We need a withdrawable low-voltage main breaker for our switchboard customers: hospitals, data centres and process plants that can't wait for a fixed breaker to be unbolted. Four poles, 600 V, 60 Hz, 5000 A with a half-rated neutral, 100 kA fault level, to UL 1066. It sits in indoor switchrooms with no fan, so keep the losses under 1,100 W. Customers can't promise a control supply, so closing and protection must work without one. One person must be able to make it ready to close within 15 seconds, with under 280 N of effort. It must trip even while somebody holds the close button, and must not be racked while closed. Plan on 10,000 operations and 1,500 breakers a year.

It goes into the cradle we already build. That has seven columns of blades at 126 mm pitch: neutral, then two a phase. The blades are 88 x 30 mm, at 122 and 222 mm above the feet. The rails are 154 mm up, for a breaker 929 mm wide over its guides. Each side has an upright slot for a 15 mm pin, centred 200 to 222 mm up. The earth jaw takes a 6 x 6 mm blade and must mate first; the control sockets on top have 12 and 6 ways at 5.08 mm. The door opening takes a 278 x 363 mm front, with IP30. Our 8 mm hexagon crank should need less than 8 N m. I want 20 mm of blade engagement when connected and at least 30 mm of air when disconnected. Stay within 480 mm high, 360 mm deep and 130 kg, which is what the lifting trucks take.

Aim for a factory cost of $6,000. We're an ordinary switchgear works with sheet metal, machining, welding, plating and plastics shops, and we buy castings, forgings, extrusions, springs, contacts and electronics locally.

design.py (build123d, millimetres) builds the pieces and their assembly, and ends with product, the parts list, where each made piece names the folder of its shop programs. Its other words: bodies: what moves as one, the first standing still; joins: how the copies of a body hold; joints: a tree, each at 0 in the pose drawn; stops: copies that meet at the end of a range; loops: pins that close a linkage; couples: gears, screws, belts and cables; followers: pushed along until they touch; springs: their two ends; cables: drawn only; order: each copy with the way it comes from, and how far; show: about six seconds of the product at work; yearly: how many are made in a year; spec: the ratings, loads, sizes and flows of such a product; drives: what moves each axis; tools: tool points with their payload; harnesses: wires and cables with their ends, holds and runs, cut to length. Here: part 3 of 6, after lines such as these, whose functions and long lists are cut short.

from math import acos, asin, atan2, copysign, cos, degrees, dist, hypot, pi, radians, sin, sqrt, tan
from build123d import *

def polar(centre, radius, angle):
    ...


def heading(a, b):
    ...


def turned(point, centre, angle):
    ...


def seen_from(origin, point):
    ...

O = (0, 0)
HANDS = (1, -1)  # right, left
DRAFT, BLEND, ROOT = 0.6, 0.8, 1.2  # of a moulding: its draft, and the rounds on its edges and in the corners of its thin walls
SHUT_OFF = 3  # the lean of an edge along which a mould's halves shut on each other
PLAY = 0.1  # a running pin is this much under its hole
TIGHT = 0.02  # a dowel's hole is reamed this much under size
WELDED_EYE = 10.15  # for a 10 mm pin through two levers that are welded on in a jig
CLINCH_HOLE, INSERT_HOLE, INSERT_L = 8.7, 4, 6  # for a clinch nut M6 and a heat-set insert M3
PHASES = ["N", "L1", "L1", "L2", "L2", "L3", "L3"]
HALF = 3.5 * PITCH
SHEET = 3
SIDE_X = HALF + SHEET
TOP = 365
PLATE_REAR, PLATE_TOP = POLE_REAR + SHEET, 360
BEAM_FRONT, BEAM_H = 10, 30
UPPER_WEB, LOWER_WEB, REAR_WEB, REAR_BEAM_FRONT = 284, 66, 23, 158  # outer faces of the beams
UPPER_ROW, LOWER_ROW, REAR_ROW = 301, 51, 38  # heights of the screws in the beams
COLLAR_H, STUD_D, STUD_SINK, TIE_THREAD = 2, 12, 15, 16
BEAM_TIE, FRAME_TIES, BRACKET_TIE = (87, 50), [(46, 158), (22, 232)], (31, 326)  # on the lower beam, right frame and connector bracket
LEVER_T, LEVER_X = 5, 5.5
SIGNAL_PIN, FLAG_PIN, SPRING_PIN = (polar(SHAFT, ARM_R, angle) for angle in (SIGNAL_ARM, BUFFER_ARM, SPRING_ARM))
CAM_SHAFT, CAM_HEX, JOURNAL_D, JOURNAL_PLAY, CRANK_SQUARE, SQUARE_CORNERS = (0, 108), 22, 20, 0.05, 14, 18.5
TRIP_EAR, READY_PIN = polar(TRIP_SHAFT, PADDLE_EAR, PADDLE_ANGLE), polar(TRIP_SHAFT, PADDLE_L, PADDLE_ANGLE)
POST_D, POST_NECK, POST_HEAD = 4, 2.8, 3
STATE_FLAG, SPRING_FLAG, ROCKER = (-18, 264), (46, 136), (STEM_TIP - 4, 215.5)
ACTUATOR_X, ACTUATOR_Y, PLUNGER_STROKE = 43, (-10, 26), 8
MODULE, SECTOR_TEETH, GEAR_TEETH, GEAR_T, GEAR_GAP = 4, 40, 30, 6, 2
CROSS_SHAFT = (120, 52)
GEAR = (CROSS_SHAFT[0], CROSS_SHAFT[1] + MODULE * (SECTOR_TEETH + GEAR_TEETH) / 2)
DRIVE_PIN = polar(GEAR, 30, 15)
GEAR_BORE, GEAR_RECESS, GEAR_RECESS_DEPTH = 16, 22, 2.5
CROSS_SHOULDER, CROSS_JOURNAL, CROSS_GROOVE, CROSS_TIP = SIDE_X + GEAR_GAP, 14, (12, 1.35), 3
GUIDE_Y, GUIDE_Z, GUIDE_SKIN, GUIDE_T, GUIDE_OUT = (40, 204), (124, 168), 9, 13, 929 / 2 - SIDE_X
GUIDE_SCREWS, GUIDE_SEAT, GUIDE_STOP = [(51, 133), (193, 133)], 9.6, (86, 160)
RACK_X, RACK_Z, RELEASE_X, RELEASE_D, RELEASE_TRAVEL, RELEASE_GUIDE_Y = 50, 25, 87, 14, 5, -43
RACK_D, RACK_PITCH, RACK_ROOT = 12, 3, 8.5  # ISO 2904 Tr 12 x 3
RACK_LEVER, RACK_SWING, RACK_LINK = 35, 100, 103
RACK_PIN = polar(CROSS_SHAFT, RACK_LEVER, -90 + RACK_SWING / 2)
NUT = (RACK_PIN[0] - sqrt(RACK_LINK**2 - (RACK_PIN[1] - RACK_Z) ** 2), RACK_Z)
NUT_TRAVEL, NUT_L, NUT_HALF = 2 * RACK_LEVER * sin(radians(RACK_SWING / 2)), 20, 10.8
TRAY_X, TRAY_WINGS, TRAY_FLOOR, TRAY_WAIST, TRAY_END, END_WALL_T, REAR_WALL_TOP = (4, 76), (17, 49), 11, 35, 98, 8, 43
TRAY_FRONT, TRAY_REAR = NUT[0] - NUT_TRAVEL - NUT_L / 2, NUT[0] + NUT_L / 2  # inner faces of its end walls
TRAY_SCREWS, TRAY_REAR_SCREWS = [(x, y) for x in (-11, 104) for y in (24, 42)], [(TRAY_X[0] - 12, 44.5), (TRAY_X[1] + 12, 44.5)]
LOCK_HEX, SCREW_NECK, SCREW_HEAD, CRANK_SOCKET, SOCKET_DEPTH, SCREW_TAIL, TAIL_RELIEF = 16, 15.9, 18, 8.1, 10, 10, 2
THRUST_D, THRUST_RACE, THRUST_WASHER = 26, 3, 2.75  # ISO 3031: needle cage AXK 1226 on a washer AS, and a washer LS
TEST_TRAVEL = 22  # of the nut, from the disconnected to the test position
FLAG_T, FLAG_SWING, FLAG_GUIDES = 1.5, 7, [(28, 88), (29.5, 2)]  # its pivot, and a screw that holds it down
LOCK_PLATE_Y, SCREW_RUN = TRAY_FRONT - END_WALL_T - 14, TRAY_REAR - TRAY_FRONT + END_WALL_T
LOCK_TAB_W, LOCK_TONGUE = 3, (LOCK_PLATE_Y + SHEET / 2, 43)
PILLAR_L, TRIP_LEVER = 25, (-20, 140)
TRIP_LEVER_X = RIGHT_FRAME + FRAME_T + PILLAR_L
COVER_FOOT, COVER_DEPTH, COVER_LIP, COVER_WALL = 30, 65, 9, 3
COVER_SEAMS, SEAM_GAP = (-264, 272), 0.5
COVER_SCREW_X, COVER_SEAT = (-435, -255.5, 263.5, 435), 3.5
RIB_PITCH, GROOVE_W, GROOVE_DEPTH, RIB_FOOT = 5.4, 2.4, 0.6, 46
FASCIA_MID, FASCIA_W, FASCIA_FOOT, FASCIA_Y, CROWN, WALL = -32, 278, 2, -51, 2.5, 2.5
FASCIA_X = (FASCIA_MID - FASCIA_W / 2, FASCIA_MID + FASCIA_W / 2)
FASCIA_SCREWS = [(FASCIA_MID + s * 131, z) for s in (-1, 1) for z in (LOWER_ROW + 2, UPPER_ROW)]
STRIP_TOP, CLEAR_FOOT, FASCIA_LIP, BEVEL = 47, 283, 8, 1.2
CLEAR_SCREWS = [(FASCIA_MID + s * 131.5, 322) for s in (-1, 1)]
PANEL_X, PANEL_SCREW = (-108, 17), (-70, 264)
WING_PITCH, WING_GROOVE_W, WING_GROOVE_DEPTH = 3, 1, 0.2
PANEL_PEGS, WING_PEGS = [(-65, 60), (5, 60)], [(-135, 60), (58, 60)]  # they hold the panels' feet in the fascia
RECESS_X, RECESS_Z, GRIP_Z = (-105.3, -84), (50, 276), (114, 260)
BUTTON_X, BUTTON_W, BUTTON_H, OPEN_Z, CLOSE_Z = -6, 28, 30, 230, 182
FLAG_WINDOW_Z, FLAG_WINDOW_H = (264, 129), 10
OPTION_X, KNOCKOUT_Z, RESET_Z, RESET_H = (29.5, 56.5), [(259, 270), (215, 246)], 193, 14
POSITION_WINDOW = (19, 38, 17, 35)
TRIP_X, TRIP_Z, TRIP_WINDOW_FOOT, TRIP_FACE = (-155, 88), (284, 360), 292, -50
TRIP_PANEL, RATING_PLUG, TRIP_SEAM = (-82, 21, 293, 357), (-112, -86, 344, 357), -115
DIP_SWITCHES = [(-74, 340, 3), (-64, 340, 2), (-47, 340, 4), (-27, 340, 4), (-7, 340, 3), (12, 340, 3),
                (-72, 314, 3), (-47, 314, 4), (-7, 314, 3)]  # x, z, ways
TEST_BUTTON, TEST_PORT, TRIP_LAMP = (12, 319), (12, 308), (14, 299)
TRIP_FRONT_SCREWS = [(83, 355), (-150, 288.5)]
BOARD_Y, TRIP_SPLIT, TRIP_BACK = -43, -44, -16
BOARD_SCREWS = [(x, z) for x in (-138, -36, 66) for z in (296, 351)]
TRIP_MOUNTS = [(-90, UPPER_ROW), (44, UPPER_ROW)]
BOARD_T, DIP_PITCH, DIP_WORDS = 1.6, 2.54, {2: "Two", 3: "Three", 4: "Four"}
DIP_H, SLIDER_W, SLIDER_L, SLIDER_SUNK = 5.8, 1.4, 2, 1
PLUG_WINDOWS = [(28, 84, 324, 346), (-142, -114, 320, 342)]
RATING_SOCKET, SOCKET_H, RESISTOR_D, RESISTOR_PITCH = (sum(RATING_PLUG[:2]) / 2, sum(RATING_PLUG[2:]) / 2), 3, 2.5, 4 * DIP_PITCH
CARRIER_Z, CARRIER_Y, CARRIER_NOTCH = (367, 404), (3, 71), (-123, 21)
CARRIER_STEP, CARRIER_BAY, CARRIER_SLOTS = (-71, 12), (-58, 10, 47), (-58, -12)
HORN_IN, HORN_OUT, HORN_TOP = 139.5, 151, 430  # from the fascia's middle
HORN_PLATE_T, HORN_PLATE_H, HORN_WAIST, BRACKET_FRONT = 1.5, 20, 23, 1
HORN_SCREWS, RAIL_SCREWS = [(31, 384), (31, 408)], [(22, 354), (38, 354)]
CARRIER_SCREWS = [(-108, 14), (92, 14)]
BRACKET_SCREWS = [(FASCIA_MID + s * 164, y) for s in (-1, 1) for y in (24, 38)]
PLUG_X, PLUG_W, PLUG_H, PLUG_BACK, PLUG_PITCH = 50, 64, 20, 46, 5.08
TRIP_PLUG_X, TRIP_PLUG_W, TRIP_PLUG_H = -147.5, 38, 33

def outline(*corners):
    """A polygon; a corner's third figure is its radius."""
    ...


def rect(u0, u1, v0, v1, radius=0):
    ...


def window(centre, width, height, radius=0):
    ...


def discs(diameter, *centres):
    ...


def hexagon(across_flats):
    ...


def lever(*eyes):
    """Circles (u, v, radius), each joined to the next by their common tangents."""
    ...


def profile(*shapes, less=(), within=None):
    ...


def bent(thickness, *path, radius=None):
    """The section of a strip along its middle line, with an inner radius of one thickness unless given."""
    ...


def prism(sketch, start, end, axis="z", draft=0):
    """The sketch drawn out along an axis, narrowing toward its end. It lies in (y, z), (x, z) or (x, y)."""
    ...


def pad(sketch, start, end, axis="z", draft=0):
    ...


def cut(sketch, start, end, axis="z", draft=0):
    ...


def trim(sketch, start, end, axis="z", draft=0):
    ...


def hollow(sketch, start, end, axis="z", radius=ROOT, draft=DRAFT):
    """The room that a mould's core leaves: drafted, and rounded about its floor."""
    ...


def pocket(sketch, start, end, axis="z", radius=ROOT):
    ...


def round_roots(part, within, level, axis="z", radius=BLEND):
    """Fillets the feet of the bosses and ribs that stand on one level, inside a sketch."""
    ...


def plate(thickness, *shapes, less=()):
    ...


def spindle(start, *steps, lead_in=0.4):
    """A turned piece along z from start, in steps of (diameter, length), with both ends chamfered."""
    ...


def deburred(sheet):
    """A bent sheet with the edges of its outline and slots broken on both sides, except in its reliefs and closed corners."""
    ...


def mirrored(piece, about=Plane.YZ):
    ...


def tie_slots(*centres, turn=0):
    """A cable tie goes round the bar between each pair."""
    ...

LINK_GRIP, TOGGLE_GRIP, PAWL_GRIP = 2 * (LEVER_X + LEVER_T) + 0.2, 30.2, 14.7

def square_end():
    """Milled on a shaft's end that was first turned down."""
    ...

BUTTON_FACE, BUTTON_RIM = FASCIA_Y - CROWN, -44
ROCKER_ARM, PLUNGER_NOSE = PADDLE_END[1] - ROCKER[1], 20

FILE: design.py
def make_trip_plunger():
    """Its nose carries the reset button; its cross hole, at z = 0, takes the pin that works the rocker."""
    with BuildPart() as part:
        add(spindle(-PLUNGER_NOSE, (6, ACTUATOR_Y[0] + 20 + PLUNGER_NOSE - ROCKER[0])))
        cut(discs(3), -4, 4, "x")
    return part.part


# Racking

def teeth(count, first, number):
    """Involute teeth of a wheel with count teeth, from the angle first onward, with 0.4 of backlash in the pair."""
    pitch_r = MODULE * count / 2
    base, root, tip = pitch_r * cos(radians(20)), pitch_r - 1.25 * MODULE, pitch_r + MODULE

    def half(radius):
        pressure = acos(min(base / radius, 1))
        return degrees((pi * MODULE / 2 - 0.2) / (2 * pitch_r) + tan(radians(20)) - radians(20) - tan(pressure) + pressure)

    with BuildSketch() as sketch:
        with BuildLine():
            last = O
            for k in range(number):
                mid = first + 360 * k / count
                up, down = ([polar(O, r, mid + s * half(r)) for r in (root, pitch_r, tip)] for s in (-1, 1))
                Line(last, up[0])
                ThreePointArc(*up)
                Line(up[2], down[2])
                ThreePointArc(*down[::-1])
                last = down[0]
            Line(last, O)
        make_face()
    return sketch.sketch


def make_racking_sector():
    hollows = [outline((30, 3), (14, 14), (-17, 30, 16), (-10, 62, 10), (30, 70)), outline((4, -21), (-52, -3, 10), (-68, -24), (-40, -40))]
    web = profile(teeth(SECTOR_TEETH, 85.5, 13), outline((0, -19), (-50, 0), (0, 40), (14, 14)), less=hollows)
    return plate(GEAR_T, web, discs(40), less=[window(O, CRANK_SQUARE + PLAY, CRANK_SQUARE + PLAY), discs(8, (-30, 49))])


def racking_gear():
    with BuildPart() as part:
        add(plate(GEAR_T, teeth(GEAR_TEETH, 126, 14), discs(MODULE * (GEAR_TEETH - 2.5) + 0.2), less=[discs(GEAR_BORE), discs(10, seen_from(GEAR, DRIVE_PIN))]))
        cut(discs(GEAR_RECESS), GEAR_T, GEAR_T - GEAR_RECESS_DEPTH)
    return part.part


def make_right_racking_gear():
    return racking_gear()


def make_left_racking_gear():
    return mirrored(racking_gear(), Plane.XY)


def gear_stud(shank):
    journal = GEAR_GAP + GEAR_T - GEAR_RECESS_DEPTH + PLAY
    return spindle(-shank, (STUD_D, shank), (GEAR_BORE - PLAY, journal), (GEAR_RECESS - 2, 2))


def make_gear_stud():
    """Riveted flush into the side plate, whose outer face is z = 0."""
    with BuildPart() as part:
        add(gear_stud(SHEET))
        with Locations((0, 0, -SHEET)):
            Cone(STUD_SINK / 2, STUD_D / 2, (STUD_SINK - STUD_D) / 2, align=(Align.CENTER, Align.CENTER, Align.MIN))
    return part.part


def make_drive_pin():
    return spindle(-GEAR_T, (10.05, GEAR_T), (15, 9), (13, 1), (15, GUIDE_OUT - GEAR_GAP - GEAR_T - 10), lead_in=1)


def guide_outline():
    (front, rear), (low, high) = GUIDE_Y, GUIDE_Z
    return outline((front, low, 5), (rear, low, 16), (rear, high, 5), (front, high, 5))


def gear_tunnel():
    """Under a guide block; its sides lean for the mould to shut on."""
    low, high = GUIDE_Z
    half = [(43.5, low - 6), (62, 150), (62, high + 5)]
    return hollow(outline(*[(GEAR[0] + s * u, z, 2) for s in HANDS for u, z in half[::s]]), 0, GUIDE_SKIN, radius=1, draft=SHUT_OFF)


def guide_block():
    """Bridges the gears; its rib rides on the cradle's rail. The side plate's outer face is z = 0."""
    (front, rear), (low, high) = GUIDE_Y, GUIDE_Z
    with BuildPart() as part:
        pad(guide_outline(), 0, GUIDE_T, draft=DRAFT)
        fillet(part.faces().sort_by(Axis.Z)[-1].edges(), BLEND)
        pad(outline((GUIDE_STOP[0] + 6, 154), (190, 154, 2), (199, 157, 2), (199, 163, 2), (190, 166, 2), (GUIDE_STOP[0] + 6, 166)), GUIDE_T, GUIDE_OUT, draft=DRAFT)
        fillet(part.faces().sort_by(Axis.Z)[-1].edges(), BLEND)
        add(gear_tunnel(), mode=Mode.SUBTRACT)
        front_foot = [(69.5, 127), (58.5, 127), (58.5, 137), (55, 141), (front + 3.5, 141), (front + 3.5, high - 3.5), (54.5, high - 3.5), (54.5, 150)]
        rear_foot = [(171.5, 127), (185.3, 127), (185.3, 137), (189, 141), (rear - 3.5, 141), (rear - 3.5, high - 3.5), (185.5, high - 3.5), (185.5, 149)]
        pocket(profile(*[outline(*[(*corner, 1.5) for corner in foot]) for foot in (front_foot, rear_foot)]), 0, GUIDE_SKIN)
        pocket(profile(rect(42.2, 44.4, 126.5, 139, 1), discs(3, (200, 138))), 0, GUIDE_SKIN - 2, radius=BLEND)
        pocket(rect(GUIDE_STOP[0] + 10, 195, 158, 162, 1.5), 0, GUIDE_OUT - 4)
        cut(rect(137, 165, high - 1.5, high + 1), GUIDE_T, GUIDE_SKIN, draft=DRAFT)
        cut(profile(discs(6.7, *GUIDE_SCREWS), discs(6, (90, 133), (103, 129), (130, 136))), GUIDE_T, 0, draft=DRAFT)
        cut(discs(12.5, *GUIDE_SCREWS), GUIDE_T, GUIDE_SEAT, draft=DRAFT)
        cut(discs(6 + SHEET + 0.4, *GUIDE_SCREWS), 0, GUIDE_SKIN - 3, draft=DRAFT)
        cut(discs(8, GUIDE_STOP), GUIDE_SKIN, GUIDE_T)
    return part.part


def make_right_guide_block():
    return guide_block()


def make_left_guide_block():
    return mirrored(guide_block(), Plane.XY)


def make_guide_stop():
    """The steel nose of the guide's rib, which the catch on the cradle's rail meets. Its shank is knurled."""
    return spindle(-4, (8.1, 4), (11, GUIDE_OUT - GUIDE_T))


def make_cross_shaft():
    """At each end a journal, a square for the sector and a groove for a DIN 6799 clip 12."""
    seat_end, (groove_d, groove_w) = CROSS_SHOULDER + GEAR_T, CROSS_GROOVE
    with BuildPart() as part:
        pad(discs(JOURNAL_D), 0, CROSS_SHOULDER - CROSS_JOURNAL)
        pad(discs(JOURNAL_D - JOURNAL_PLAY), 0, CROSS_SHOULDER)
        pad(square_end(), CROSS_SHOULDER, seat_end)
        pad(discs(groove_d), seat_end, seat_end + groove_w)
        pad(discs(CRANK_SQUARE - PLAY), seat_end + groove_w, seat_end + CROSS_TIP)
        mirror(about=Plane.XY)
    return part.part


def make_racking_lever():
    return plate(LEVER_T, lever((0, 0, 16), (RACK_LEVER, 0, 9)), less=[discs(JOURNAL_D + PLAY), discs(WELDED_EYE, (RACK_LEVER, 0))])


def make_racking_link():
    return plate(4, rect(0, RACK_LINK, -6, 6), discs(18, O, (RACK_LINK, 0)), less=[discs(10, O, (RACK_LINK, 0))])


def nut_trunnions():
    return spindle(-18.15, (10 - PLAY, 2), (8, 1.05), (10 - PLAY, TOGGLE_GRIP), (8, 1.05), (10 - PLAY, 2))


def make_racking_nut():
    """Two trunnions carry the links; a peg underneath moves the position flag."""
    with BuildPart() as part:
        add(nut_trunnions())
        pad(window(O, NUT_L, NUT_L), -NUT_HALF, NUT_HALF)
        cut(discs(RACK_D), -NUT_L, NUT_L, "x")
        cut(discs(3 - TIGHT, (0, FLAG_PEG[0] - RACK_X)), -NUT_L / 2, -4, "y")
    return part.part


LOCK_HEX_Z, LOCK_CONE, SCREW_END_PLAY, WASHER_T = (-17, -11), 1.5, 0.7, 1.6
THRUST_T = THRUST_RACE + THRUST_WASHER
SCREW_SHOULDER = SCREW_RUN + END_WALL_T + SCREW_END_PLAY


def racking_spindle():
    return spindle(-SCREW_HEAD, (SCREW_NECK, SCREW_HEAD - THRUST_T), (RACK_D - PLAY, THRUST_T + END_WALL_T), (RACK_D, SCREW_RUN - END_WALL_T - 0.2),
                   (RACK_ROOT - PLAY, END_WALL_T + 0.2 + SCREW_END_PLAY), (4.6, TAIL_RELIEF), (6, SCREW_TAIL - TAIL_RELIEF))


def make_racking_screw():
    """Along y from the tray's front face: socket for the 8 mm crank, lock hexagon, cone, neck, lead thread, journal and thread M6."""
    with BuildPart() as part:
        add(racking_spindle())
        pad(hexagon(LOCK_HEX), *LOCK_HEX_Z)
        ramp = (LOCK_HEX_Z[1], LOCK_HEX_Z[1] + LOCK_CONE)
        add(prism(hexagon(LOCK_HEX), *ramp) & prism(discs(SCREW_NECK + 2 * LOCK_CONE), *ramp, draft=45))  # it leads the lock plate back on
        cut(hexagon(CRANK_SOCKET), -SCREW_HEAD, SOCKET_DEPTH - SCREW_HEAD)
        cut(discs(8), -SCREW_HEAD, SOCKET_DEPTH + 2 - SCREW_HEAD)  # room for the broach's chips
    return part.part


def make_racking_tray():
    """A channel from the lower to the rear beam. Its sides fork round the cross shaft, so that the screw's thrust of 3.4 kN closes within the tray."""
    (left, right), floor, rim, back = TRAY_X, TRAY_FLOOR - SHEET / 2, LOWER_WEB - 1.5 * SHEET, REAR_BEAM_FRONT - SHEET / 2
    low, ear, slot = TRAY_FLOOR + SHEET, (37.5, 60), JOURNAL_D / 2 + 0.25
    fork = profile(outline((88, low), (RACK_PIN[0] - 8, low, 4), (RACK_PIN[0] - 8, ear[0], 7), (RACK_PIN[0], ear[0]), (RACK_PIN[0], ear[1]), (TRAY_END, ear[1], 4), (88, TRAY_WAIST)),
                   less=[lever((*CROSS_SHAFT, slot), (CROSS_SHAFT[0], LOWER_WEB, slot))])
    with BuildPart() as part:
        pad(bent(SHEET, (left - 22, rim), (left + 1.5, rim), (left + 1.5, floor), (right - 1.5, floor), (right - 1.5, rim), (right + 36, rim)), TRAY_FRONT, TRAY_END, "y")
        cut(profile(rect(TRAY_FRONT, TRAY_WINGS[0], TRAY_WAIST, 70), rect(TRAY_WINGS[1], TRAY_END, REAR_WALL_TOP, 70), rect(64, TRAY_END, TRAY_WAIST, 70)), left - 22, right + 36, "x")
        for s, x in zip(HANDS, (right - 1.5, left + 1.5)):
            pad(fork, x - SHEET / 2, x + SHEET / 2, "x")
            pad(bent(SHEET, (x, RACK_PIN[0]), (x, back), (x + s * 22, back)), *ear)
        cut(profile(discs(6.6, *TRAY_SCREWS), window((RELEASE_X, SIGNAL_PIN[0]), 5, 12)), rim - 2, rim + 2)
        cut(discs(6.6, *TRAY_REAR_SCREWS), back - 2, back + 2, "y")
        cut(discs(5, *FLAG_GUIDES), floor - 2, floor + 2)
    return part.part


def make_tray_front_wall():
    """Takes the screw's thrust as the breaker is racked in, and guides the release button."""
    return plate(END_WALL_T, rect(RACK_X - THRUST_D / 2, RELEASE_X + 12, TRAY_FLOOR - SHEET, TRAY_WAIST + 4, 2), less=[discs(RACK_D + 0.2, (RACK_X, RACK_Z)), discs(8.2, (RELEASE_X, RACK_Z))])


def make_tray_side_wall():
    """Braces the front wall's free end to the tray's wing, and shields the interlock."""
    (front, rear), wing = TRAY_WINGS, LOWER_WEB - 2 * SHEET
    return plate(SHEET, outline((TRAY_FRONT, TRAY_FLOOR), (rear, TRAY_FLOOR, 3), (rear, wing), (front, wing), (front, TRAY_WAIST, 3), (TRAY_FRONT, TRAY_WAIST)))


def make_tray_rear_wall():
    """Takes the thrust as the breaker is racked out; the links pass under its arms."""
    left, right, under, post = TRAY_X[0] + SHEET, TRAY_X[1] - SHEET, TRAY_WAIST + 0.5, (RACK_X - 10, RACK_X + 10)
    tee = outline((post[0], TRAY_FLOOR), (post[1], TRAY_FLOOR), (post[1], under, 1), (right, under), (right, REAR_WALL_TOP), (left, REAR_WALL_TOP), (left, under), (post[0], under, 1))
    return plate(END_WALL_T, tee, less=[discs(RACK_ROOT + 0.2, (RACK_X, RACK_Z))])


FLAG_PEG, FLAG_PIVOT = (RACK_X - 8, NUT[0]), FLAG_GUIDES[0]
FLAG_SLOT_END = turned((FLAG_PEG[0], NUT[0] - NUT_TRAVEL), FLAG_PIVOT, FLAG_SWING)
FLAG_SLOT_WAY = heading(FLAG_PEG, FLAG_SLOT_END)


def flag_turn(travel):
    """How far the position flag has swung when the nut has come so far."""
    peg, offset = (FLAG_PEG[0], FLAG_PEG[1] - travel), dist(FLAG_PIVOT, FLAG_PEG) * sin(radians(FLAG_SLOT_WAY - heading(FLAG_PIVOT, FLAG_PEG)))
    return FLAG_SLOT_WAY - degrees(asin(offset / dist(FLAG_PIVOT, peg))) - heading(FLAG_PIVOT, peg)


def make_position_flag():
    """Swings on the tray's floor, driven by the nut's peg in its slot. Its gate lies before the lock plate's tab and holds the release in,
    except at three notches: disconnected, test and connected."""
    mid, face = TRAY_FLOOR + FLAG_T / 2, -44.5
    gate_r = dist(FLAG_PIVOT, (RACK_X + LOCK_TAB_W / 2, LOCK_PLATE_Y + RELEASE_TRAVEL - 0.3))
    body = outline((24, -40), (35, -40), (35, -16, 2), (58, -16, 4), (48, 50, 4), (34, 50, 4), (34, 95, 5), (22, 95, 5), (24, 50))
    gate = profile(outline((24, -41), (37, -41, 1), (39, -46, 1), (57, -46), (74, -39, 2), (70, -30), (24, -30)), less=[discs(2 * gate_r, FLAG_PIVOT)])
    notch = [(RACK_X + s * (LOCK_TAB_W / 2 + 0.35), y) for s, y in ((-1, LOCK_PLATE_Y - 0.4), (1, LOCK_PLATE_Y - 0.4), (1, -30), (-1, -30))]
    notches = [outline(*[turned(corner, FLAG_PIVOT, flag_turn(travel)) for corner in notch]) for travel in (0, TEST_TRAVEL, NUT_TRAVEL)]
    with BuildPart() as part:
        pad(profile(body, gate, outline((30, -41), (44, -41), (30, -24))), TRAY_FLOOR, TRAY_FLOOR + FLAG_T)
        pad(bent(FLAG_T, (-30, mid), (face, mid), (face, POSITION_WINDOW[3] + 2)), 24, 35, "x")
        pad(rect(15, 39.5, POSITION_WINDOW[2], POSITION_WINDOW[3] + 2), face - FLAG_T / 2, face + FLAG_T / 2, "y")
        slots = [lever((*polar(FLAG_PEG, -1, FLAG_SLOT_WAY), 1.6), (*polar(FLAG_SLOT_END, 1, FLAG_SLOT_WAY), 1.6)),
                 lever(*[(*turned(FLAG_GUIDES[1], FLAG_PIVOT, turn), 3.3) for turn in (0, FLAG_SWING)])]
        cut(profile(discs(6.1, FLAG_PIVOT), *slots, *notches), TRAY_FLOOR, TRAY_FLOOR + 2)
    return part.part


def make_release_button():
    """Along y from the lock plate. Its tail passes under the interlock bar only while the contacts are open."""
    groove = TRAY_FRONT - LOCK_PLATE_Y
    tail = SIGNAL_PIN[0] - 5.4 - TRAY_FRONT - 0.75
    return spindle(FASCIA_Y - 1.5 - LOCK_PLATE_Y, (RELEASE_D, LOCK_PLATE_Y - FASCIA_Y + 1.5), (10.05, SHEET), (9.5, groove - SHEET - END_WALL_T - RELEASE_TRAVEL),
                   (8 - PLAY, END_WALL_T + RELEASE_TRAVEL), (6, 0.75), (8 - PLAY, tail))


def make_lock_plate():
    """Its ring holds the racking screw's hexagon until the release button pushes it back onto the round neck.
    Its tab meets the position flag's gate, and its tongue works the trip lever."""
    ring, rim, tab, tongue = RACK_X - RELEASE_X, 11.5, LOCK_TAB_W / 2, TRIP_LEVER_X + SHEET / 2 - RELEASE_X
    low, high = TRAY_FLOOR - 2 - RACK_Z, LOCK_TONGUE[1] + 3 - RACK_Z
    body = outline((ring - 13, -rim, 7), (ring - tab, -rim), (ring - tab, low), (ring + tab, low), (ring + tab, -rim), (9, -rim, 4), (9, rim, 4),
                   (tongue + 4, rim, 2), (tongue + 4, high, 1), (tongue - 4, high, 1), (tongue - 4, rim, 2), (ring - 13, rim, 7))
    return plate(SHEET, body, less=[discs(10), Pos(ring, 0) * hexagon(LOCK_HEX + 0.6)])


def make_trip_lever():
    """A see-saw with its fork over the lock plate. While the release is in, its head holds the trip shaft turned, and the breaker can't be closed."""
    y, z = seen_from(TRIP_LEVER, LOCK_TONGUE)
    swing = degrees(asin(RELEASE_TRAVEL / -z))
    head = turned(seen_from(TRIP_LEVER, polar(TRIP_EAR, POST_D / 2 + 5 + PLAY, 0)), O, -swing)
    half = SHEET / 2 + 0.25
    slot = outline((y - half - 2, z - 5), (y + half + 2, z - 5), (y + half, z - 2), (y + half, z + 5), (y - half, z + 5), (y - half, z - 2))
    return plate(SHEET, lever((*head, 5), (0, 0, 8), (y, z + 11, 5.5)), rect(y - 5.5, y + 5.5, z - 4, z + 11, 1), less=[discs(6.1), slot])


# Front covers

BRACKET_NOTCH = HORN_OUT + 5.6  # from the fascia's middle, at the flange's tip
FLANGE_ROOT, FLANGE_TIP, FLANGE_BEVEL = (COVER_WALL, TOP - 4.2), (COVER_DEPTH, TOP), 10


def flange_ends(left, right):
    """The mould's parting climbs through the top flange from its root to its tip, and the flange's ends fall back above and below it."""
    reach = 12
    back = reach * tan(radians(FLANGE_BEVEL))
    section = outline((left, 0), (left + back, -reach), (right - back, -reach), (right, 0), (right - back, reach), (left + back, reach))
    return Pos(0, *FLANGE_ROOT) * Rot(heading(FLANGE_ROOT, FLANGE_TIP), 0, 0) * prism(section, -reach, COVER_DEPTH + reach, "y")


def ribbed_cover(left, right, screw_x):
    """A grooved front with a deep top flange and a shallow one below, on two screw bosses."""
    screws = [(screw_x, LOWER_ROW), (screw_x, UPPER_ROW)]
    count = int((right - left - 4) / RIB_PITCH)
    with BuildPart() as part:
        pad(outline((0, TOP - 8), (COVER_WALL, TOP - 8), (*FLANGE_ROOT, ROOT), (COVER_DEPTH, TOP - 2.6), FLANGE_TIP, (0, TOP - 0.7)), left - 1, right + 1, "x")
        add(flange_ends(left, right), mode=Mode.INTERSECT)
        pad(rect(left, right, COVER_FOOT, FLANGE_ROOT[1]), COVER_WALL, 0, "y", DRAFT)
        lip = outline((0, COVER_FOOT - 1), (COVER_LIP, COVER_FOOT - 1), (COVER_LIP, COVER_FOOT + 2.4), (COVER_WALL, COVER_FOOT + 2.5, ROOT), (COVER_WALL, RIB_FOOT), (0, RIB_FOOT))
        add(prism(lip, left, right, "x") & prism(rect(left, right, COVER_FOOT, TOP), COVER_WALL, COVER_LIP, "y", DRAFT))
        with BuildSketch(Plane.XZ), Locations(((left + right) / 2, RIB_FOOT)), GridLocations(RIB_PITCH, 0, count, 1):
            Rectangle(GROOVE_W, TOP, align=(Align.CENTER, Align.MIN))
        extrude(amount=-GROOVE_DEPTH, mode=Mode.SUBTRACT)
        for x in (left + 22, right - 22):  # ribs that rest on the beams
            pad(rect(x - 0.9, x + 0.9, COVER_FOOT + 1, TOP - 2), COVER_WALL, BEAM_FRONT, "y", DRAFT)
        pad(discs(11.4, *screws), COVER_WALL, BEAM_FRONT, "y", DRAFT)
        cut(discs(8.2, *screws), 0, COVER_SEAT, "y", DRAFT)
        cut(discs(4.7, *screws), BEAM_FRONT, COVER_SEAT, "y", DRAFT)
    return part.part


def outer_cover(hand, seam, screw_x):
    """It laps over the side plate, and two tongues tuck behind its neighbour."""
    ends = sorted((seam + hand * SEAM_GAP, hand * SIDE_X))
    skirt = prism(outline((COVER_WALL, PLATE_TOP - 2.8), (COVER_DEPTH, PLATE_TOP + 0.3), (COVER_DEPTH, TOP - 1), (COVER_WALL, TOP - 2)), 0, hand * (SIDE_X + 1), "x")
    with BuildPart() as part:
        add(ribbed_cover(*ends, screw_x))
        cut(rect(hand * (HALF - 0.25), hand * (SIDE_X + 1), 0, 40), COVER_LIP, 3.8, "y", DRAFT)
        add(skirt & prism(rect(hand * HALF, hand * (SIDE_X + 2), 0, 2 * TOP), 0, COVER_DEPTH, "y", DRAFT) & flange_ends(*ends))
        for z in (110, 240):
            pad(rect(seam + hand * 6, seam - hand * 5, z, z + 20), COVER_WALL, COVER_WALL + 1.5, "y")
    return part.part


def bracket_notch(hand):
    """In an inner cover's top flange, for the connector's bracket."""
    return prism(rect(FASCIA_MID + hand * (FASCIA_W / 2 - 6), FASCIA_MID + hand * BRACKET_NOTCH, TOP - 12, TOP + 6), COVER_DEPTH, 13, "y", SHUT_OFF)


def inner_cover(hand, seam, screw_x):
    edge = FASCIA_MID + hand * (FASCIA_W / 2 + 0.3)
    with BuildPart() as part:
        add(ribbed_cover(*sorted((seam - hand * SEAM_GAP, edge)), screw_x))
        add(bracket_notch(hand), mode=Mode.SUBTRACT)
    return part.part


def make_outer_left_cover():
    return outer_cover(-1, COVER_SEAMS[0], COVER_SCREW_X[0])


def make_inner_left_cover():
    return inner_cover(-1, COVER_SEAMS[0], COVER_SCREW_X[1])


def make_inner_right_cover():
    return inner_cover(1, COVER_SEAMS[1], COVER_SCREW_X[2])


def make_outer_right_cover():
    return outer_cover(1, COVER_SEAMS[1], COVER_SCREW_X[3])


def crown_y(x, crown=CROWN):
    """The fascia's front at x."""
    radius = (FASCIA_W**2 / 4 + crown**2) / (2 * crown)
    return FASCIA_Y - crown + radius - sqrt(radius**2 - (x - FASCIA_MID) ** 2)


def before_crown(depth, crown=CROWN):
    """In plan, all that lies in front of the fascia's curved face set back by depth."""
    left, right = FASCIA_X[0] - 5, FASCIA_X[1] + 5
    with BuildSketch() as sketch:
        with BuildLine():
            arc = ThreePointArc(*[(x, crown_y(x, crown) + depth) for x in (right, FASCIA_MID, left)])
            Polyline(arc @ 1, (left, -80), (right, -80), arc @ 0)
        make_face()
    return sketch.sketch

def crowned(sketch, front, back):
    """A skin of the sketch's outline between two depths behind the curved face."""
    with BuildPart() as part:
        pad(sketch, -70, -30, "y")
        trim(before_crown(back), -10, 400)
        cut(before_crown(front), -10, 400)
    return part.part


BUTTON_WINDOWS = [window((BUTTON_X, z), BUTTON_W, BUTTON_H, 1) for z in (OPEN_Z, CLOSE_Z)]
RESET = (sum(OPTION_X) / 2, RESET_Z)
RESET_W, RESET_GAP = OPTION_X[1] - OPTION_X[0], 0.7
RESET_SLEEVE, RESET_RIM, RESET_BOSS = -46.5, -39, -34


def fascia_room():
    """It is one wall deeper behind the lower strip than behind the panels."""
    left, right = FASCIA_X
    with BuildPart() as part:
        for top, depth in ((TOP - WALL, 2 * WALL), (STRIP_TOP - 2, WALL)):
            room = (prism(rect(left + WALL, right - WALL, FASCIA_FOOT + WALL, top, 2), 0, -56, "y", DRAFT) - prism(before_crown(depth), 0, TOP)).solid()
            add(room.fillet(ROOT, room.faces().sort_by(Axis.Y)[0].edges()))
    return part.part


def trip_window(gap, low, high):
    return rect(TRIP_X[0] - gap, TRIP_X[1] + gap, low, high)


def make_fascia():
    """The frame of the front: its lower strip shows, and the rest of its face lies behind the panels."""
    left, right = FASCIA_X
    rack, release, face = (RACK_X, RACK_Z), (RELEASE_X, RACK_Z), FASCIA_Y + 1
    x0, x1, z0, z1 = POSITION_WINDOW
    with BuildPart() as part:
        pad(rect(left, right, FASCIA_FOOT, TOP, 2), 0, -56, "y", DRAFT)
        cut(before_crown(0), 0, TOP)
        add(fascia_room(), mode=Mode.SUBTRACT)
        lip = profile(rect(left + 0.2, right - 0.2, COVER_FOOT, TOP - 0.2, 1.8), less=[rect(left + 2.2, right - 2.2, 0, TOP - 2.2)])
        pad(lip, 0, FASCIA_LIP, "y", DRAFT)  # it laps between the ribbed covers and under the connector carrier
        for x, z in FASCIA_SCREWS:  # screw wells, joined to the wall
            pad(discs(12.5, (x, z)), face, BEAM_FRONT, "y", DRAFT)
            pad(rect(x, FASCIA_MID + copysign(FASCIA_W / 2 - 1, x), z - 4.5, z + 4.5), face, 0, "y", DRAFT)
            pad(rect(x, FASCIA_MID + copysign(FASCIA_W / 2 - 1, x), z - 3.5, z + 3.5), 0, FASCIA_LIP, "y", DRAFT)
        ribs = [rect(x, FASCIA_MID + copysign(FASCIA_W / 2 - 1, x), z - 3, z + 3) for x, z in CLEAR_SCREWS]
        pad(profile(discs(8.4, *CLEAR_SCREWS, PANEL_SCREW), *ribs), face, -37, "y", DRAFT)
        for z in (OPEN_Z, CLOSE_Z):
            pad(window((BUTTON_X, z), BUTTON_W + 6, BUTTON_H + 3), face, BUTTON_RIM - 2, "y", DRAFT)
        pad(window(RESET, RESET_W + 4.4, RESET_H + 4.4), face, RESET_SLEEVE, "y", DRAFT)
        pad(profile(rect(x0 - 1.6, x1 + 1.6, z0 - 1.6, z1 + 1.6), discs(18.2, rack)), FASCIA_Y, -46.5, "y", DRAFT)
        add(crowned(profile(rect(left + 2.4, right - 2.4, STRIP_TOP, TOP - 2.4), less=[trip_window(0.3, TRIP_Z[1], TOP)]), -1, WALL), mode=Mode.SUBTRACT)
        cut(discs(9.6, *FASCIA_SCREWS), FASCIA_Y, BEAM_FRONT - 3, "y", DRAFT)
        cut(discs(4.5, *FASCIA_SCREWS), 0, BEAM_FRONT, "y")
        cut(discs(3.5, PANEL_SCREW), FASCIA_Y, -38.5, "y", DRAFT)
        cut(discs(INSERT_HOLE, *CLEAR_SCREWS), FASCIA_Y, INSERT_Y + INSERT_L + 2, "y")
        openings = [trip_window(0.6, TRIP_Z[0] - 0.6, TRIP_Z[1] + 0.6), rect(RECESS_X[0] - 2.7, RECESS_X[1] + 2.7, RECESS_Z[0] - 2.7, RECESS_Z[1] + 2.7),
                    rect(-22, 26, 248, 281), rect(-40, 11, 108, 152),  # the flags swing in these two
                    *BUTTON_WINDOWS, window(RESET, RESET_W + RESET_GAP, RESET_H + RESET_GAP), rect(*POSITION_WINDOW), discs(15, rack)]
        cut(profile(*openings), -45, -56, "y", DRAFT)
        pad(discs(19.5, release), FASCIA_Y, RELEASE_GUIDE_Y, "y", DRAFT)  # the release button's front guide
        cut(discs(RELEASE_D + 0.4, release), RELEASE_GUIDE_Y, FASCIA_Y, "y", DRAFT)
        cut(discs(16.5, release), -56, FASCIA_Y + 1.4, "y", DRAFT)
        for mouth, x in ((rect(x0 - 2, x1, z0 - 2, z1 + 2), (x0 + x1) / 2), (discs(19, rack), RACK_X)):
            cut(mouth, crown_y(x) + BEVEL - 2, crown_y(x) + BEVEL + 1, "y", 45)
        cut(discs(3, *PANEL_PEGS, *WING_PEGS), -45, -56, "y")
    return part.part


def pegs(centres):
    """Hexagonal studs on a panel's back; their corners crush in the fascia's round holes."""
    stud = prism(hexagon(2.8), 0, 2 * WALL - 1) & spindle(0, (3.2, 2 * WALL))
    return [facing(crown_y(x) + 2 * WALL, (x, z)) * stud for x, z in centres]


def trip_relief():
    return prism(trip_window(0.5, TRIP_Z[0] - 0.8, TOP), TRIP_FACE - 0.1, -40, "y")


def clear_screw_slots():
    """They take up the mouldings' shrinkage across the fascia."""
    return profile(*[lever((x - 0.6, z, 1.7), (x + 0.6, z, 1.7)) for x, z in CLEAR_SCREWS])


def wing_grooves():
    with BuildSketch() as sketch:
        for left, right in ((FASCIA_X[0] + 4, PANEL_X[0] - 2), (PANEL_X[1] + 2.5, FASCIA_X[1] - 3.5)):
            with Locations(((left + right) / 2, 0)), GridLocations(WING_PITCH, 0, int((right - left) / WING_PITCH), 1):
                Rectangle(WING_GROOVE_W, CLEAR_FOOT, align=(Align.CENTER, Align.MIN))
    return sketch.sketch


def make_accessory_cover():
    """The two finely ribbed wings and the bridge under the trip unit, with knock-outs for optional locks."""
    left, right = FASCIA_X
    face = profile(rect(left + 2.6, right - 2.6, STRIP_TOP + 0.5, TOP - 2.6),
                   less=[rect(PANEL_X[0] - 0.4, PANEL_X[1] + 0.4, 0, CLEAR_FOOT + 0.6), trip_window(0.5, TRIP_WINDOW_FOOT, TOP),
                         window(RESET, RESET_W + RESET_GAP, RESET_H + RESET_GAP), clear_screw_slots()])
    with BuildPart() as part:
        add(crowned(face, 0, WALL))
        add(crowned(wing_grooves(), -1, WING_GROOVE_DEPTH), mode=Mode.SUBTRACT)
        add(pegs(WING_PEGS))
        add(trip_relief(), mode=Mode.SUBTRACT)
        for low, high in KNOCKOUT_Z:
            seam = profile(rect(*OPTION_X, low, high), less=[rect(OPTION_X[0] + 1, OPTION_X[1] - 1, low + 1, high - 1)])
            add(crowned(seam, -1, 1.2), mode=Mode.SUBTRACT)
    return part.part


PANEL_SCREW_SEAT = FASCIA_Y - 1


def make_centre_panel():
    """The escutcheon of the mechanism, with the handle's recess."""
    (left, right), (low, high) = RECESS_X, RECESS_Z
    with BuildPart() as part:
        add(crowned(rect(*PANEL_X, STRIP_TOP + 0.3, CLEAR_FOOT), 0, WALL))
        pad(rect(left - 2, right + 2, low - 2, high + 2), FASCIA_Y, -28, "y", DRAFT)
        fillet(part.edges(Select.NEW), 0.6)
        for x, s in zip(PANEL_X, HANDS):
            cut(outline((x - s, crown_y(x) + BEVEL + 1), (x - s, crown_y(x) - 1), (x + s * (BEVEL + 1), crown_y(x) - 1)), STRIP_TOP, CLEAR_FOOT)
        add(pegs(PANEL_PEGS))
        pocket(rect(left, right, low, high, 1.4), -54, -30, "y", 1)
        cut(rect(left + 0.3, right - 0.3, 78, GRIP_Z[1] + 1), -32, -27, "y")
        pad(rect(left - 1.7, left + 0.25, GRIP_Z[1] - 24, GRIP_Z[1] + 2), -28, -3, "y", DRAFT)  # screens the mechanism from the finger that lifts the grip
        cut(profile(*BUTTON_WINDOWS, *[window((BUTTON_X, z), BUTTON_W, FLAG_WINDOW_H) for z in FLAG_WINDOW_Z], discs(4.6, PANEL_SCREW)), -56, -48, "y")
        cut(discs(9, PANEL_SCREW), -56, PANEL_SCREW_SEAT, "y")
    return part.part


CLEAR_CROWN, CLEAR_SCREW_SEAT, INSERT_Y = 5, FASCIA_Y - 2, FASCIA_Y + WALL - 0.1


def make_clear_cover():
    """A bowed window on a shallow rim. It is unscrewed to set the trip unit or to plug in its tester."""
    left, right = FASCIA_X[0] + 0.6, FASCIA_X[1] - 0.6
    with BuildPart() as part:
        pad(rect(left, right, CLEAR_FOOT, TOP - 0.6, 1.5), FASCIA_Y, -62, "y", DRAFT)
        cut(before_crown(-3, CLEAR_CROWN), 0, 400)
        trim(before_crown(0), 0, 400)
        add(prism(rect(left + 13, right - 13, CLEAR_FOOT + 2, TOP - 2.6), FASCIA_Y, -62, "y", DRAFT) - prism(before_crown(-0.5, CLEAR_CROWN), 0, 400), mode=Mode.SUBTRACT)
        cut(clear_screw_slots(), -60, FASCIA_Y, "y")
        cut(profile(*[window(screw, 10.5, 14, 1) for screw in CLEAR_SCREWS]), -60, CLEAR_SCREW_SEAT - 0.8, "y")
        cut(discs(8, *CLEAR_SCREWS), -60, CLEAR_SCREW_SEAT, "y")
    return part.part


def make_reset_button():
    """Stands out after a trip; pressing it sets the actuator's plunger back on its magnet. Its hexagon socket grips the plunger's nose, and it runs clear of the fascia."""
    face, nose = crown_y(RESET[0]), ROCKER[0] - PLUNGER_NOSE
    with BuildPart() as part:
        pad(window(O, RESET_W - RESET_GAP, RESET_H - RESET_GAP, 0.5), RESET_RIM, face, "y", DRAFT)
        quarter = [(4.7, 1.6, 3), (2.1, 4.6, ROOT), (11.1, 4.6, ROOT)]  # a pocket on each side of the socket
        pocket(profile(*[outline(*[(s * x, up * z, radius) for up in HANDS for x, z, radius in quarter[::up]]) for s in HANDS]), RESET_RIM, face + 2, "y", 1)
        pad(discs(9), RESET_RIM, RESET_BOSS, "y", DRAFT)
        cut(hexagon(5.95), RESET_BOSS, nose, "y", DRAFT)
        pocket(discs(4.8), nose, face + 2, "y", 1)
    return part.part


# Trip unit

def sensor_nets(k):
    """A module's supply winding and measuring coil. Within a phase the windings lie in parallel and the coils in series."""
    phase = PHASES[k]
    first, last = phase not in PHASES[:k], phase not in PHASES[k + 1:]
    return (f"{phase}_S1", f"{phase}_S2"), (f"{phase}_COIL" if first else f"{phase}_LINK", "VMID" if last else f"{phase}_LINK")


ACTUATOR_NETS, SUPPLY_NETS = ["+12V", "TRIP_COIL"], ["AUX_24V", "GND", "CAN_H", "CAN_L"]


def dip_window(x, z, ways):
    return window((x, z), DIP_PITCH * ways + 0.8, 5.4)


def trip_outline(inset=0):
    return rect(TRIP_X[0] + inset, TRIP_X[1] - inset, TRIP_Z[0] + inset, TRIP_Z[1] - inset, 1)


def trip_corners(reach):
    """Squares that fill the two screwed corners."""
    return profile(*[rect(x - s * reach, x + s * 20, z - s * reach, z + s * 20, min(reach, 3)) for s, (x, z) in zip(HANDS, TRIP_FRONT_SCREWS)])


def trip_room():
    (left, right), (low, high), ((x1, z1), (x0, z0)) = (TRIP_X[0] + 2, TRIP_X[1] - 2), (TRIP_Z[0] + 2, TRIP_Z[1] - 2), TRIP_FRONT_SCREWS
    boss, corner = 2.8, 1.5
    plan = outline((left, z0 + boss, corner), (x0 + boss, z0 + boss, boss), (x0 + boss, low, corner), (right, low, corner),
                   (right, z1 - boss, corner), (x1 - boss, z1 - boss, boss), (x1 - boss, high, corner), (left, high, corner))
    return hollow(plan, TRIP_SPLIT, TRIP_BACK - 2, "y", 1)


def make_trip_case():
    floor = TRIP_BACK - 2
    with BuildPart() as part:
        pad(trip_outline(), TRIP_SPLIT, TRIP_BACK, "y", DRAFT)
        add(trip_room(), mode=Mode.SUBTRACT)
        pad(discs(13.4, *TRIP_MOUNTS), TRIP_BACK, BEAM_FRONT, "y", DRAFT)
        round_roots(part, discs(15, *TRIP_MOUNTS), TRIP_BACK, "y")
        pocket(discs(9.4, *TRIP_MOUNTS), floor, BEAM_FRONT - 3, "y", 0.4)
        cut(discs(4.5, *TRIP_MOUNTS), 0, BEAM_FRONT, "y")
        pad(discs(6.4, *BOARD_SCREWS), floor, BOARD_Y + BOARD_T, "y", DRAFT)
        round_roots(part, discs(8, *BOARD_SCREWS), floor, "y", 0.5)
        cut(discs(2.45, *BOARD_SCREWS, *TRIP_FRONT_SCREWS), TRIP_SPLIT, TRIP_SPLIT + 13, "y", DRAFT)
        cut(discs(3, *BOARD_SCREWS, *TRIP_FRONT_SCREWS), TRIP_BACK, TRIP_BACK - 12, "y", DRAFT)  # the bosses are cored from behind
        cut(profile(*[rect(*opening, 2) for opening in PLUG_WINDOWS]), floor, TRIP_BACK, "y")  # the harnesses plug in through these
    return part.part


def make_trip_board():
    return plate(BOARD_T, trip_outline(3), less=[discs(3.2, *BOARD_SCREWS), trip_corners(5)])


def make_trip_front():
    x0, x1, z0, z1 = TRIP_PANEL
    with BuildPart() as part:
        pad(trip_outline(), TRIP_SPLIT, TRIP_FACE, "y", DRAFT)
        cut(profile(trip_outline(2), less=[trip_corners(4.8)]), TRIP_SPLIT, TRIP_FACE + 2.5, "y", DRAFT)
        cut(rect(x0 - 0.1, x1 + 0.1, z0 - 0.1, z1 + 0.1, 2), TRIP_FACE, TRIP_FACE + 1, "y")
        cut(window(((x0 + x1) / 2, z0), 7, 1.4), TRIP_FACE, TRIP_FACE + 1, "y")  # room for the panel's gate scar
        cut(profile(rect(x0 + 2.5, x1 - 2.5, z0 + 2.5, z1 - 2.5), rect(*RATING_PLUG), discs(3.3, *TRIP_FRONT_SCREWS)), TRIP_FACE, TRIP_SPLIT, "y")
        cut(discs(6, *TRIP_FRONT_SCREWS), TRIP_FACE, TRIP_FACE + 3, "y")
        cut(rect(TRIP_SEAM - 0.6, TRIP_SEAM + 0.6, *TRIP_Z), TRIP_FACE, TRIP_FACE + 0.6, "y")  # edge of the bay for a measuring module
    return part.part


def make_trip_panel():
    """The setting panel, with a raised rim."""
    x0, x1, z0, z1 = TRIP_PANEL
    with BuildPart() as part:
        pad(rect(*TRIP_PANEL, 2), TRIP_FACE + 1, TRIP_FACE - 2, "y")
        cut(rect(x0 + 1.8, x1 - 1.8, z0 + 1.8, z1 - 1.8, 1), TRIP_FACE - 2, TRIP_FACE - 1, "y")
        cut(profile(*[dip_window(*dip) for dip in DIP_SWITCHES], discs(6.4, TEST_BUTTON), window(TEST_PORT, 8, 3.4, 1), discs(4.3, TRIP_LAMP)), TRIP_FACE - 2, TRIP_FACE + 1, "y")
    return part.part


def make_rating_plug():
    """Carries the resistor that codes the rated current into its socket on the board. Crush ribs hold it, and a blade in its notch draws it."""
    x0, x1, z0, z1 = RATING_PLUG
    with BuildPart() as part:
        ribs = [window((x, RATING_SOCKET[1]), 1, z1 - z0 + 0.2) for x in (x0 + 5, x1 - 5)] + [window(RATING_SOCKET, x1 - x0 + 0.2, 1)]
        pad(profile(rect(*RATING_PLUG), *ribs, less=[window((RATING_SOCKET[0], z1), 4, 1)]), TRIP_FACE, TRIP_FACE + 3, "y")
        cut(rect(x0 + 1.5, x1 - 1.5, z0 + 1.5, z1 - 2), TRIP_FACE + 1.5, TRIP_FACE + 3, "y")
    return part.part


def resistor_leads():
    return discs(0.6, (-RESISTOR_PITCH / 2, 0), (RESISTOR_PITCH / 2, 0))


def make_rating_resistor():
    """Size 0207, with its leads bent down to the socket; the board is z = 0."""
    axis = (0, SOCKET_H + RESISTOR_D / 2)
    with BuildPart() as part:
        pad(window(axis, RESISTOR_D, RESISTOR_D, 0.5), -3.2, 3.2, "x")
        pad(window(axis, 0.7, 0.7), -RESISTOR_PITCH / 2 - 0.35, RESISTOR_PITCH / 2 + 0.35, "x")
        pad(resistor_leads(), axis[1], 0.5)
    return part.part


def make_rating_socket():
    return plate(SOCKET_H, window(O, RESISTOR_PITCH + DIP_PITCH, DIP_PITCH), less=[resistor_leads()])


def make_dip_switch(ways):
    with BuildPart() as part:
        pad(window(O, DIP_PITCH * ways + 2.2, 9.8), 0, DIP_H)
        with BuildSketch(Plane.XY.offset(DIP_H)), GridLocations(DIP_PITCH, 0, ways, 1):
            Rectangle(SLIDER_W, 2 * SLIDER_L)
        extrude(amount=-SLIDER_SUNK, mode=Mode.SUBTRACT)
    return part.part


def make_dip_slider():
    return plate(SLIDER_SUNK + 2, window(O, SLIDER_W, SLIDER_L))


def make_test_button():
    with BuildPart() as part:
        pad(window(O, 6, 6), 0, 3.5)
        add(spindle(3.5, (3.5, 1.5), (6, 4)))
    return part.part


def make_test_socket():
    with BuildPart() as part:
        pad(window(O, 7.6, 3, 1), 0, 7)
        cut(window(O, 6.9, 2.2, 0.7), 2, 7)
    return part.part


def make_trip_lamp():
    return spindle(0, (4, 8.5), lead_in=0.8)


# Secondary connector and auxiliary switch; brackets and horns stand about the fascia's middle

def carrier_plan(inset=0, radius=1.3):
    (left, right), (front, rear), (notch_x, notch_y), (bay_left, bay_right, bay_y) = FASCIA_X, CARRIER_Y, CARRIER_NOTCH, CARRIER_BAY
    corners = [(left + inset, notch_y + inset), (notch_x + inset, notch_y + inset), (notch_x + inset, front + inset), (right - inset, front + inset),
               (right - inset, rear - inset), (bay_right + inset, rear - inset), (bay_right + inset, bay_y - inset), (bay_left - inset, bay_y - inset),
               (bay_left - inset, rear - inset), (left + inset, rear - inset)]
    return outline(*[(*corner, radius) for corner in corners])


def carrier_slots():
    return prism(profile(*[rect(x, x + 12.5, 0, CARRIER_Y[0] + 2) for x in CARRIER_SLOTS]), CARRIER_Z[1], CARRIER_Z[1] - 3.6)


def carrier_ramp(wall=0):
    """It falls from the roof's step to the bay."""
    (left, right, end), top = CARRIER_BAY, CARRIER_Z[1]
    return prism(outline((15, top), (15, top - 2 - wall), (end + 1, top - 5.5 - wall), (end + 1, top)), left - wall, right + wall, "x")


def carrier_room():
    """The roof is lower over its middle."""
    (low, high), plan = CARRIER_Z, carrier_plan(WALL, 2)
    with BuildPart() as part:
        add(hollow(plan, low, high - WALL))
        cut(rect(CARRIER_STEP[0] - WALL, CARRIER_STEP[1] + WALL, 0, 80), low, high)
        add(hollow(plan, low, high - WALL - 2))
        add(carrier_ramp(WALL), mode=Mode.SUBTRACT)
        fillet(part.edges().filter_by(Axis.X).filter_by_position(Axis.Z, low + 1, high).sort_by(Axis.Z)[0], ROOT)
    return part.part


def carrier_windows():
    """For the two plugs behind, the trip plug's back, and the right bracket's ear. Their edges lean for the mould to shut on."""
    (left, right), (front, rear), (low, high), (notch_x, notch_y) = FASCIA_X, CARRIER_Y, CARRIER_Z, CARRIER_NOTCH
    windows = [(window((PLUG_X, rear), PLUG_W + 2.6, 10), low + PLUG_H + 0.1), (window((TRIP_PLUG_X, rear), TRIP_PLUG_W + 3.9, 12), high - WALL),
               (rect(left + WALL + 0.5, notch_x - 1, notch_y - 3, notch_y + 6), high - WALL), (rect(right - 4, right + 2, 0, front + 5), low + 16)]
    return [prism(plan, low, top, draft=SHUT_OFF) for plan, top in windows]


def make_connector_carrier():
    """A hood, open underneath, over the secondary plugs, which look out of its back."""
    right, front, (low, high), notch_x = FASCIA_X[1], CARRIER_Y[0], CARRIER_Z, CARRIER_NOTCH[0]
    with BuildPart() as part:
        pad(carrier_plan(), low, high, draft=DRAFT)
        fillet(part.faces().sort_by(Axis.Z)[-1].edges(), BLEND)
        add(carrier_room(), mode=Mode.SUBTRACT)
        cut(rect(*CARRIER_STEP, 0, 80), high - 2, high)
        add(carrier_ramp(), mode=Mode.SUBTRACT)
        add(carrier_slots(), mode=Mode.SUBTRACT)
        pad(rect(notch_x + 1.3, right - 4, front, front + 2), low, TOP + 0.2)  # its skirt covers the rail's edge
        cut(rect(-66, -58, 0, front + 4), TOP, low + 1)
        pad(discs(7.4, *CARRIER_SCREWS), high - WALL, low, draft=DRAFT)
        cut(discs(3, *CARRIER_SCREWS), low, high - WALL, draft=DRAFT)
        cut(profile(*[window((x, y - 3), 1.8, 6) for x, y in CARRIER_SCREWS]), low, high - WALL, draft=DRAFT)  # slit bosses: a web steadies each core pin
        add(carrier_windows(), mode=Mode.SUBTRACT)
    return part.part


def make_secondary_plug():
    """Twelve sliding contacts that meet the cradle's terminal box, with spring terminals in its back; tapped M3 underneath."""
    with BuildPart() as part:
        pad(rect(-PLUG_W / 2, PLUG_W / 2, PLUG_BACK, CARRIER_Y[1]), 0, PLUG_H)
        with BuildSketch(Plane.XZ.offset(-CARRIER_Y[1])), Locations((0, 12)), GridLocations(PLUG_PITCH, 0, 12, 1):
            Rectangle(2.6, 10)
        extrude(amount=12, mode=Mode.SUBTRACT)
        cut(discs(3, *plug_screws(0)), 0, 7)
    return part.part


def make_trip_plug():
    """Six sliding contacts for the trip unit's supply and bus; its back shows in the carrier's notch."""
    with BuildPart() as part:
        pad(rect(-TRIP_PLUG_W / 2, TRIP_PLUG_W / 2, CARRIER_NOTCH[1] + 3, CARRIER_Y[1]), 0, TRIP_PLUG_H)
        ways = profile(*[window((PLUG_PITCH * (k - 2.5), 18), 2.6, 22) for k in range(6)])
        cut(ways, CARRIER_Y[1], CARRIER_Y[1] - 12, "y")
        cut(ways, CARRIER_NOTCH[1], CARRIER_NOTCH[1] + 4, "y")
        cut(discs(3, *plug_screws(0, 12)), 0, 7)
    return part.part


def plug_screws(x, reach=24):
    return [(x - reach, 52), (x + reach, 52)]


PLUG_SCREWS = plug_screws(PLUG_X) + plug_screws(TRIP_PLUG_X, 12)


def carrier_rail():
    mid, reach = CARRIER_Z[0] - 1, HORN_OUT - 1
    with BuildPart() as part:
        pad(bent(2, (FASCIA_MID - reach, 348), (FASCIA_MID - reach, mid), (FASCIA_MID + reach, mid), (FASCIA_MID + reach, 348)), 15, 45, "y")
        pad(profile(rect(-152, 100, CARRIER_Y[0] + 2.5, 40, 2), rect(-166, 102, 18, 66, 2)), mid - 1, mid + 1)
        for openings in (discs(4, *CARRIER_SCREWS), discs(3.4, *PLUG_SCREWS), window((TRIP_PLUG_X, 33), 32, 12, 4), window((PLUG_X + 2, 27), 60, 28, 6)):
            cut(openings, mid - 1, mid + 1)
        cut(discs(4, *RAIL_SCREWS), FASCIA_MID - HORN_OUT, FASCIA_MID + HORN_OUT, "x")
    return part.part


def make_carrier_rail():
    return deburred(carrier_rail())


BRACKET_PEG = (48, 392)


def connector_bracket():
    """Stands on the upper beam; the peg on its arm lifts the cradle's terminal box into line."""
    mid, foot = HORN_OUT + 1, UPPER_WEB + SHEET
    with BuildPart() as part:
        pad(outline((17, foot + 6), (45, foot + 6), (45, 366), (40, 372, 2), (40, 387, 2), (54, 387, 4), (54, 397, 4), (10, 397, 3), (8, 389),
                    (8, TOP + 0.5), (14, TOP + 0.5), (17, 361)), HORN_OUT, HORN_OUT + 2, "x")
        pad(bent(2, (mid, foot + 8), (mid, foot + 1), (mid + 19, foot + 1)), 17, 45, "y")
        pad(bent(2, (mid, 8), (mid, BRACKET_FRONT + 1), (mid - 9, BRACKET_FRONT + 1)), TOP + 0.5, 389)
        cut(profile(discs(4.5, *RAIL_SCREWS), discs(4, HORN_SCREWS[0]), discs(4 - TIGHT, BRACKET_PEG), tie_slots(BRACKET_TIE),
                    outline((13, 369.5, 1), (21, 369.5, 1), (23, 364, 1), (36, 364, 2), (36, 374, 2), (24, 377, 3), (13, 374, 1))), HORN_OUT, HORN_OUT + 2, "x")
        cut(discs(5.5, *[(x - FASCIA_MID, y) for x, y in BRACKET_SCREWS[2:]]), foot, foot + 2)
    return part.part


def make_right_connector_bracket():
    return connector_bracket()


def make_left_connector_bracket():
    return mirrored(connector_bracket())


def make_bracket_peg():
    """Pressed into the bracket, whose outer face is z = 0."""
    return spindle(-2, (4.02, 2), (5.5, 3.5), (7, 1.5), lead_in=0.2)
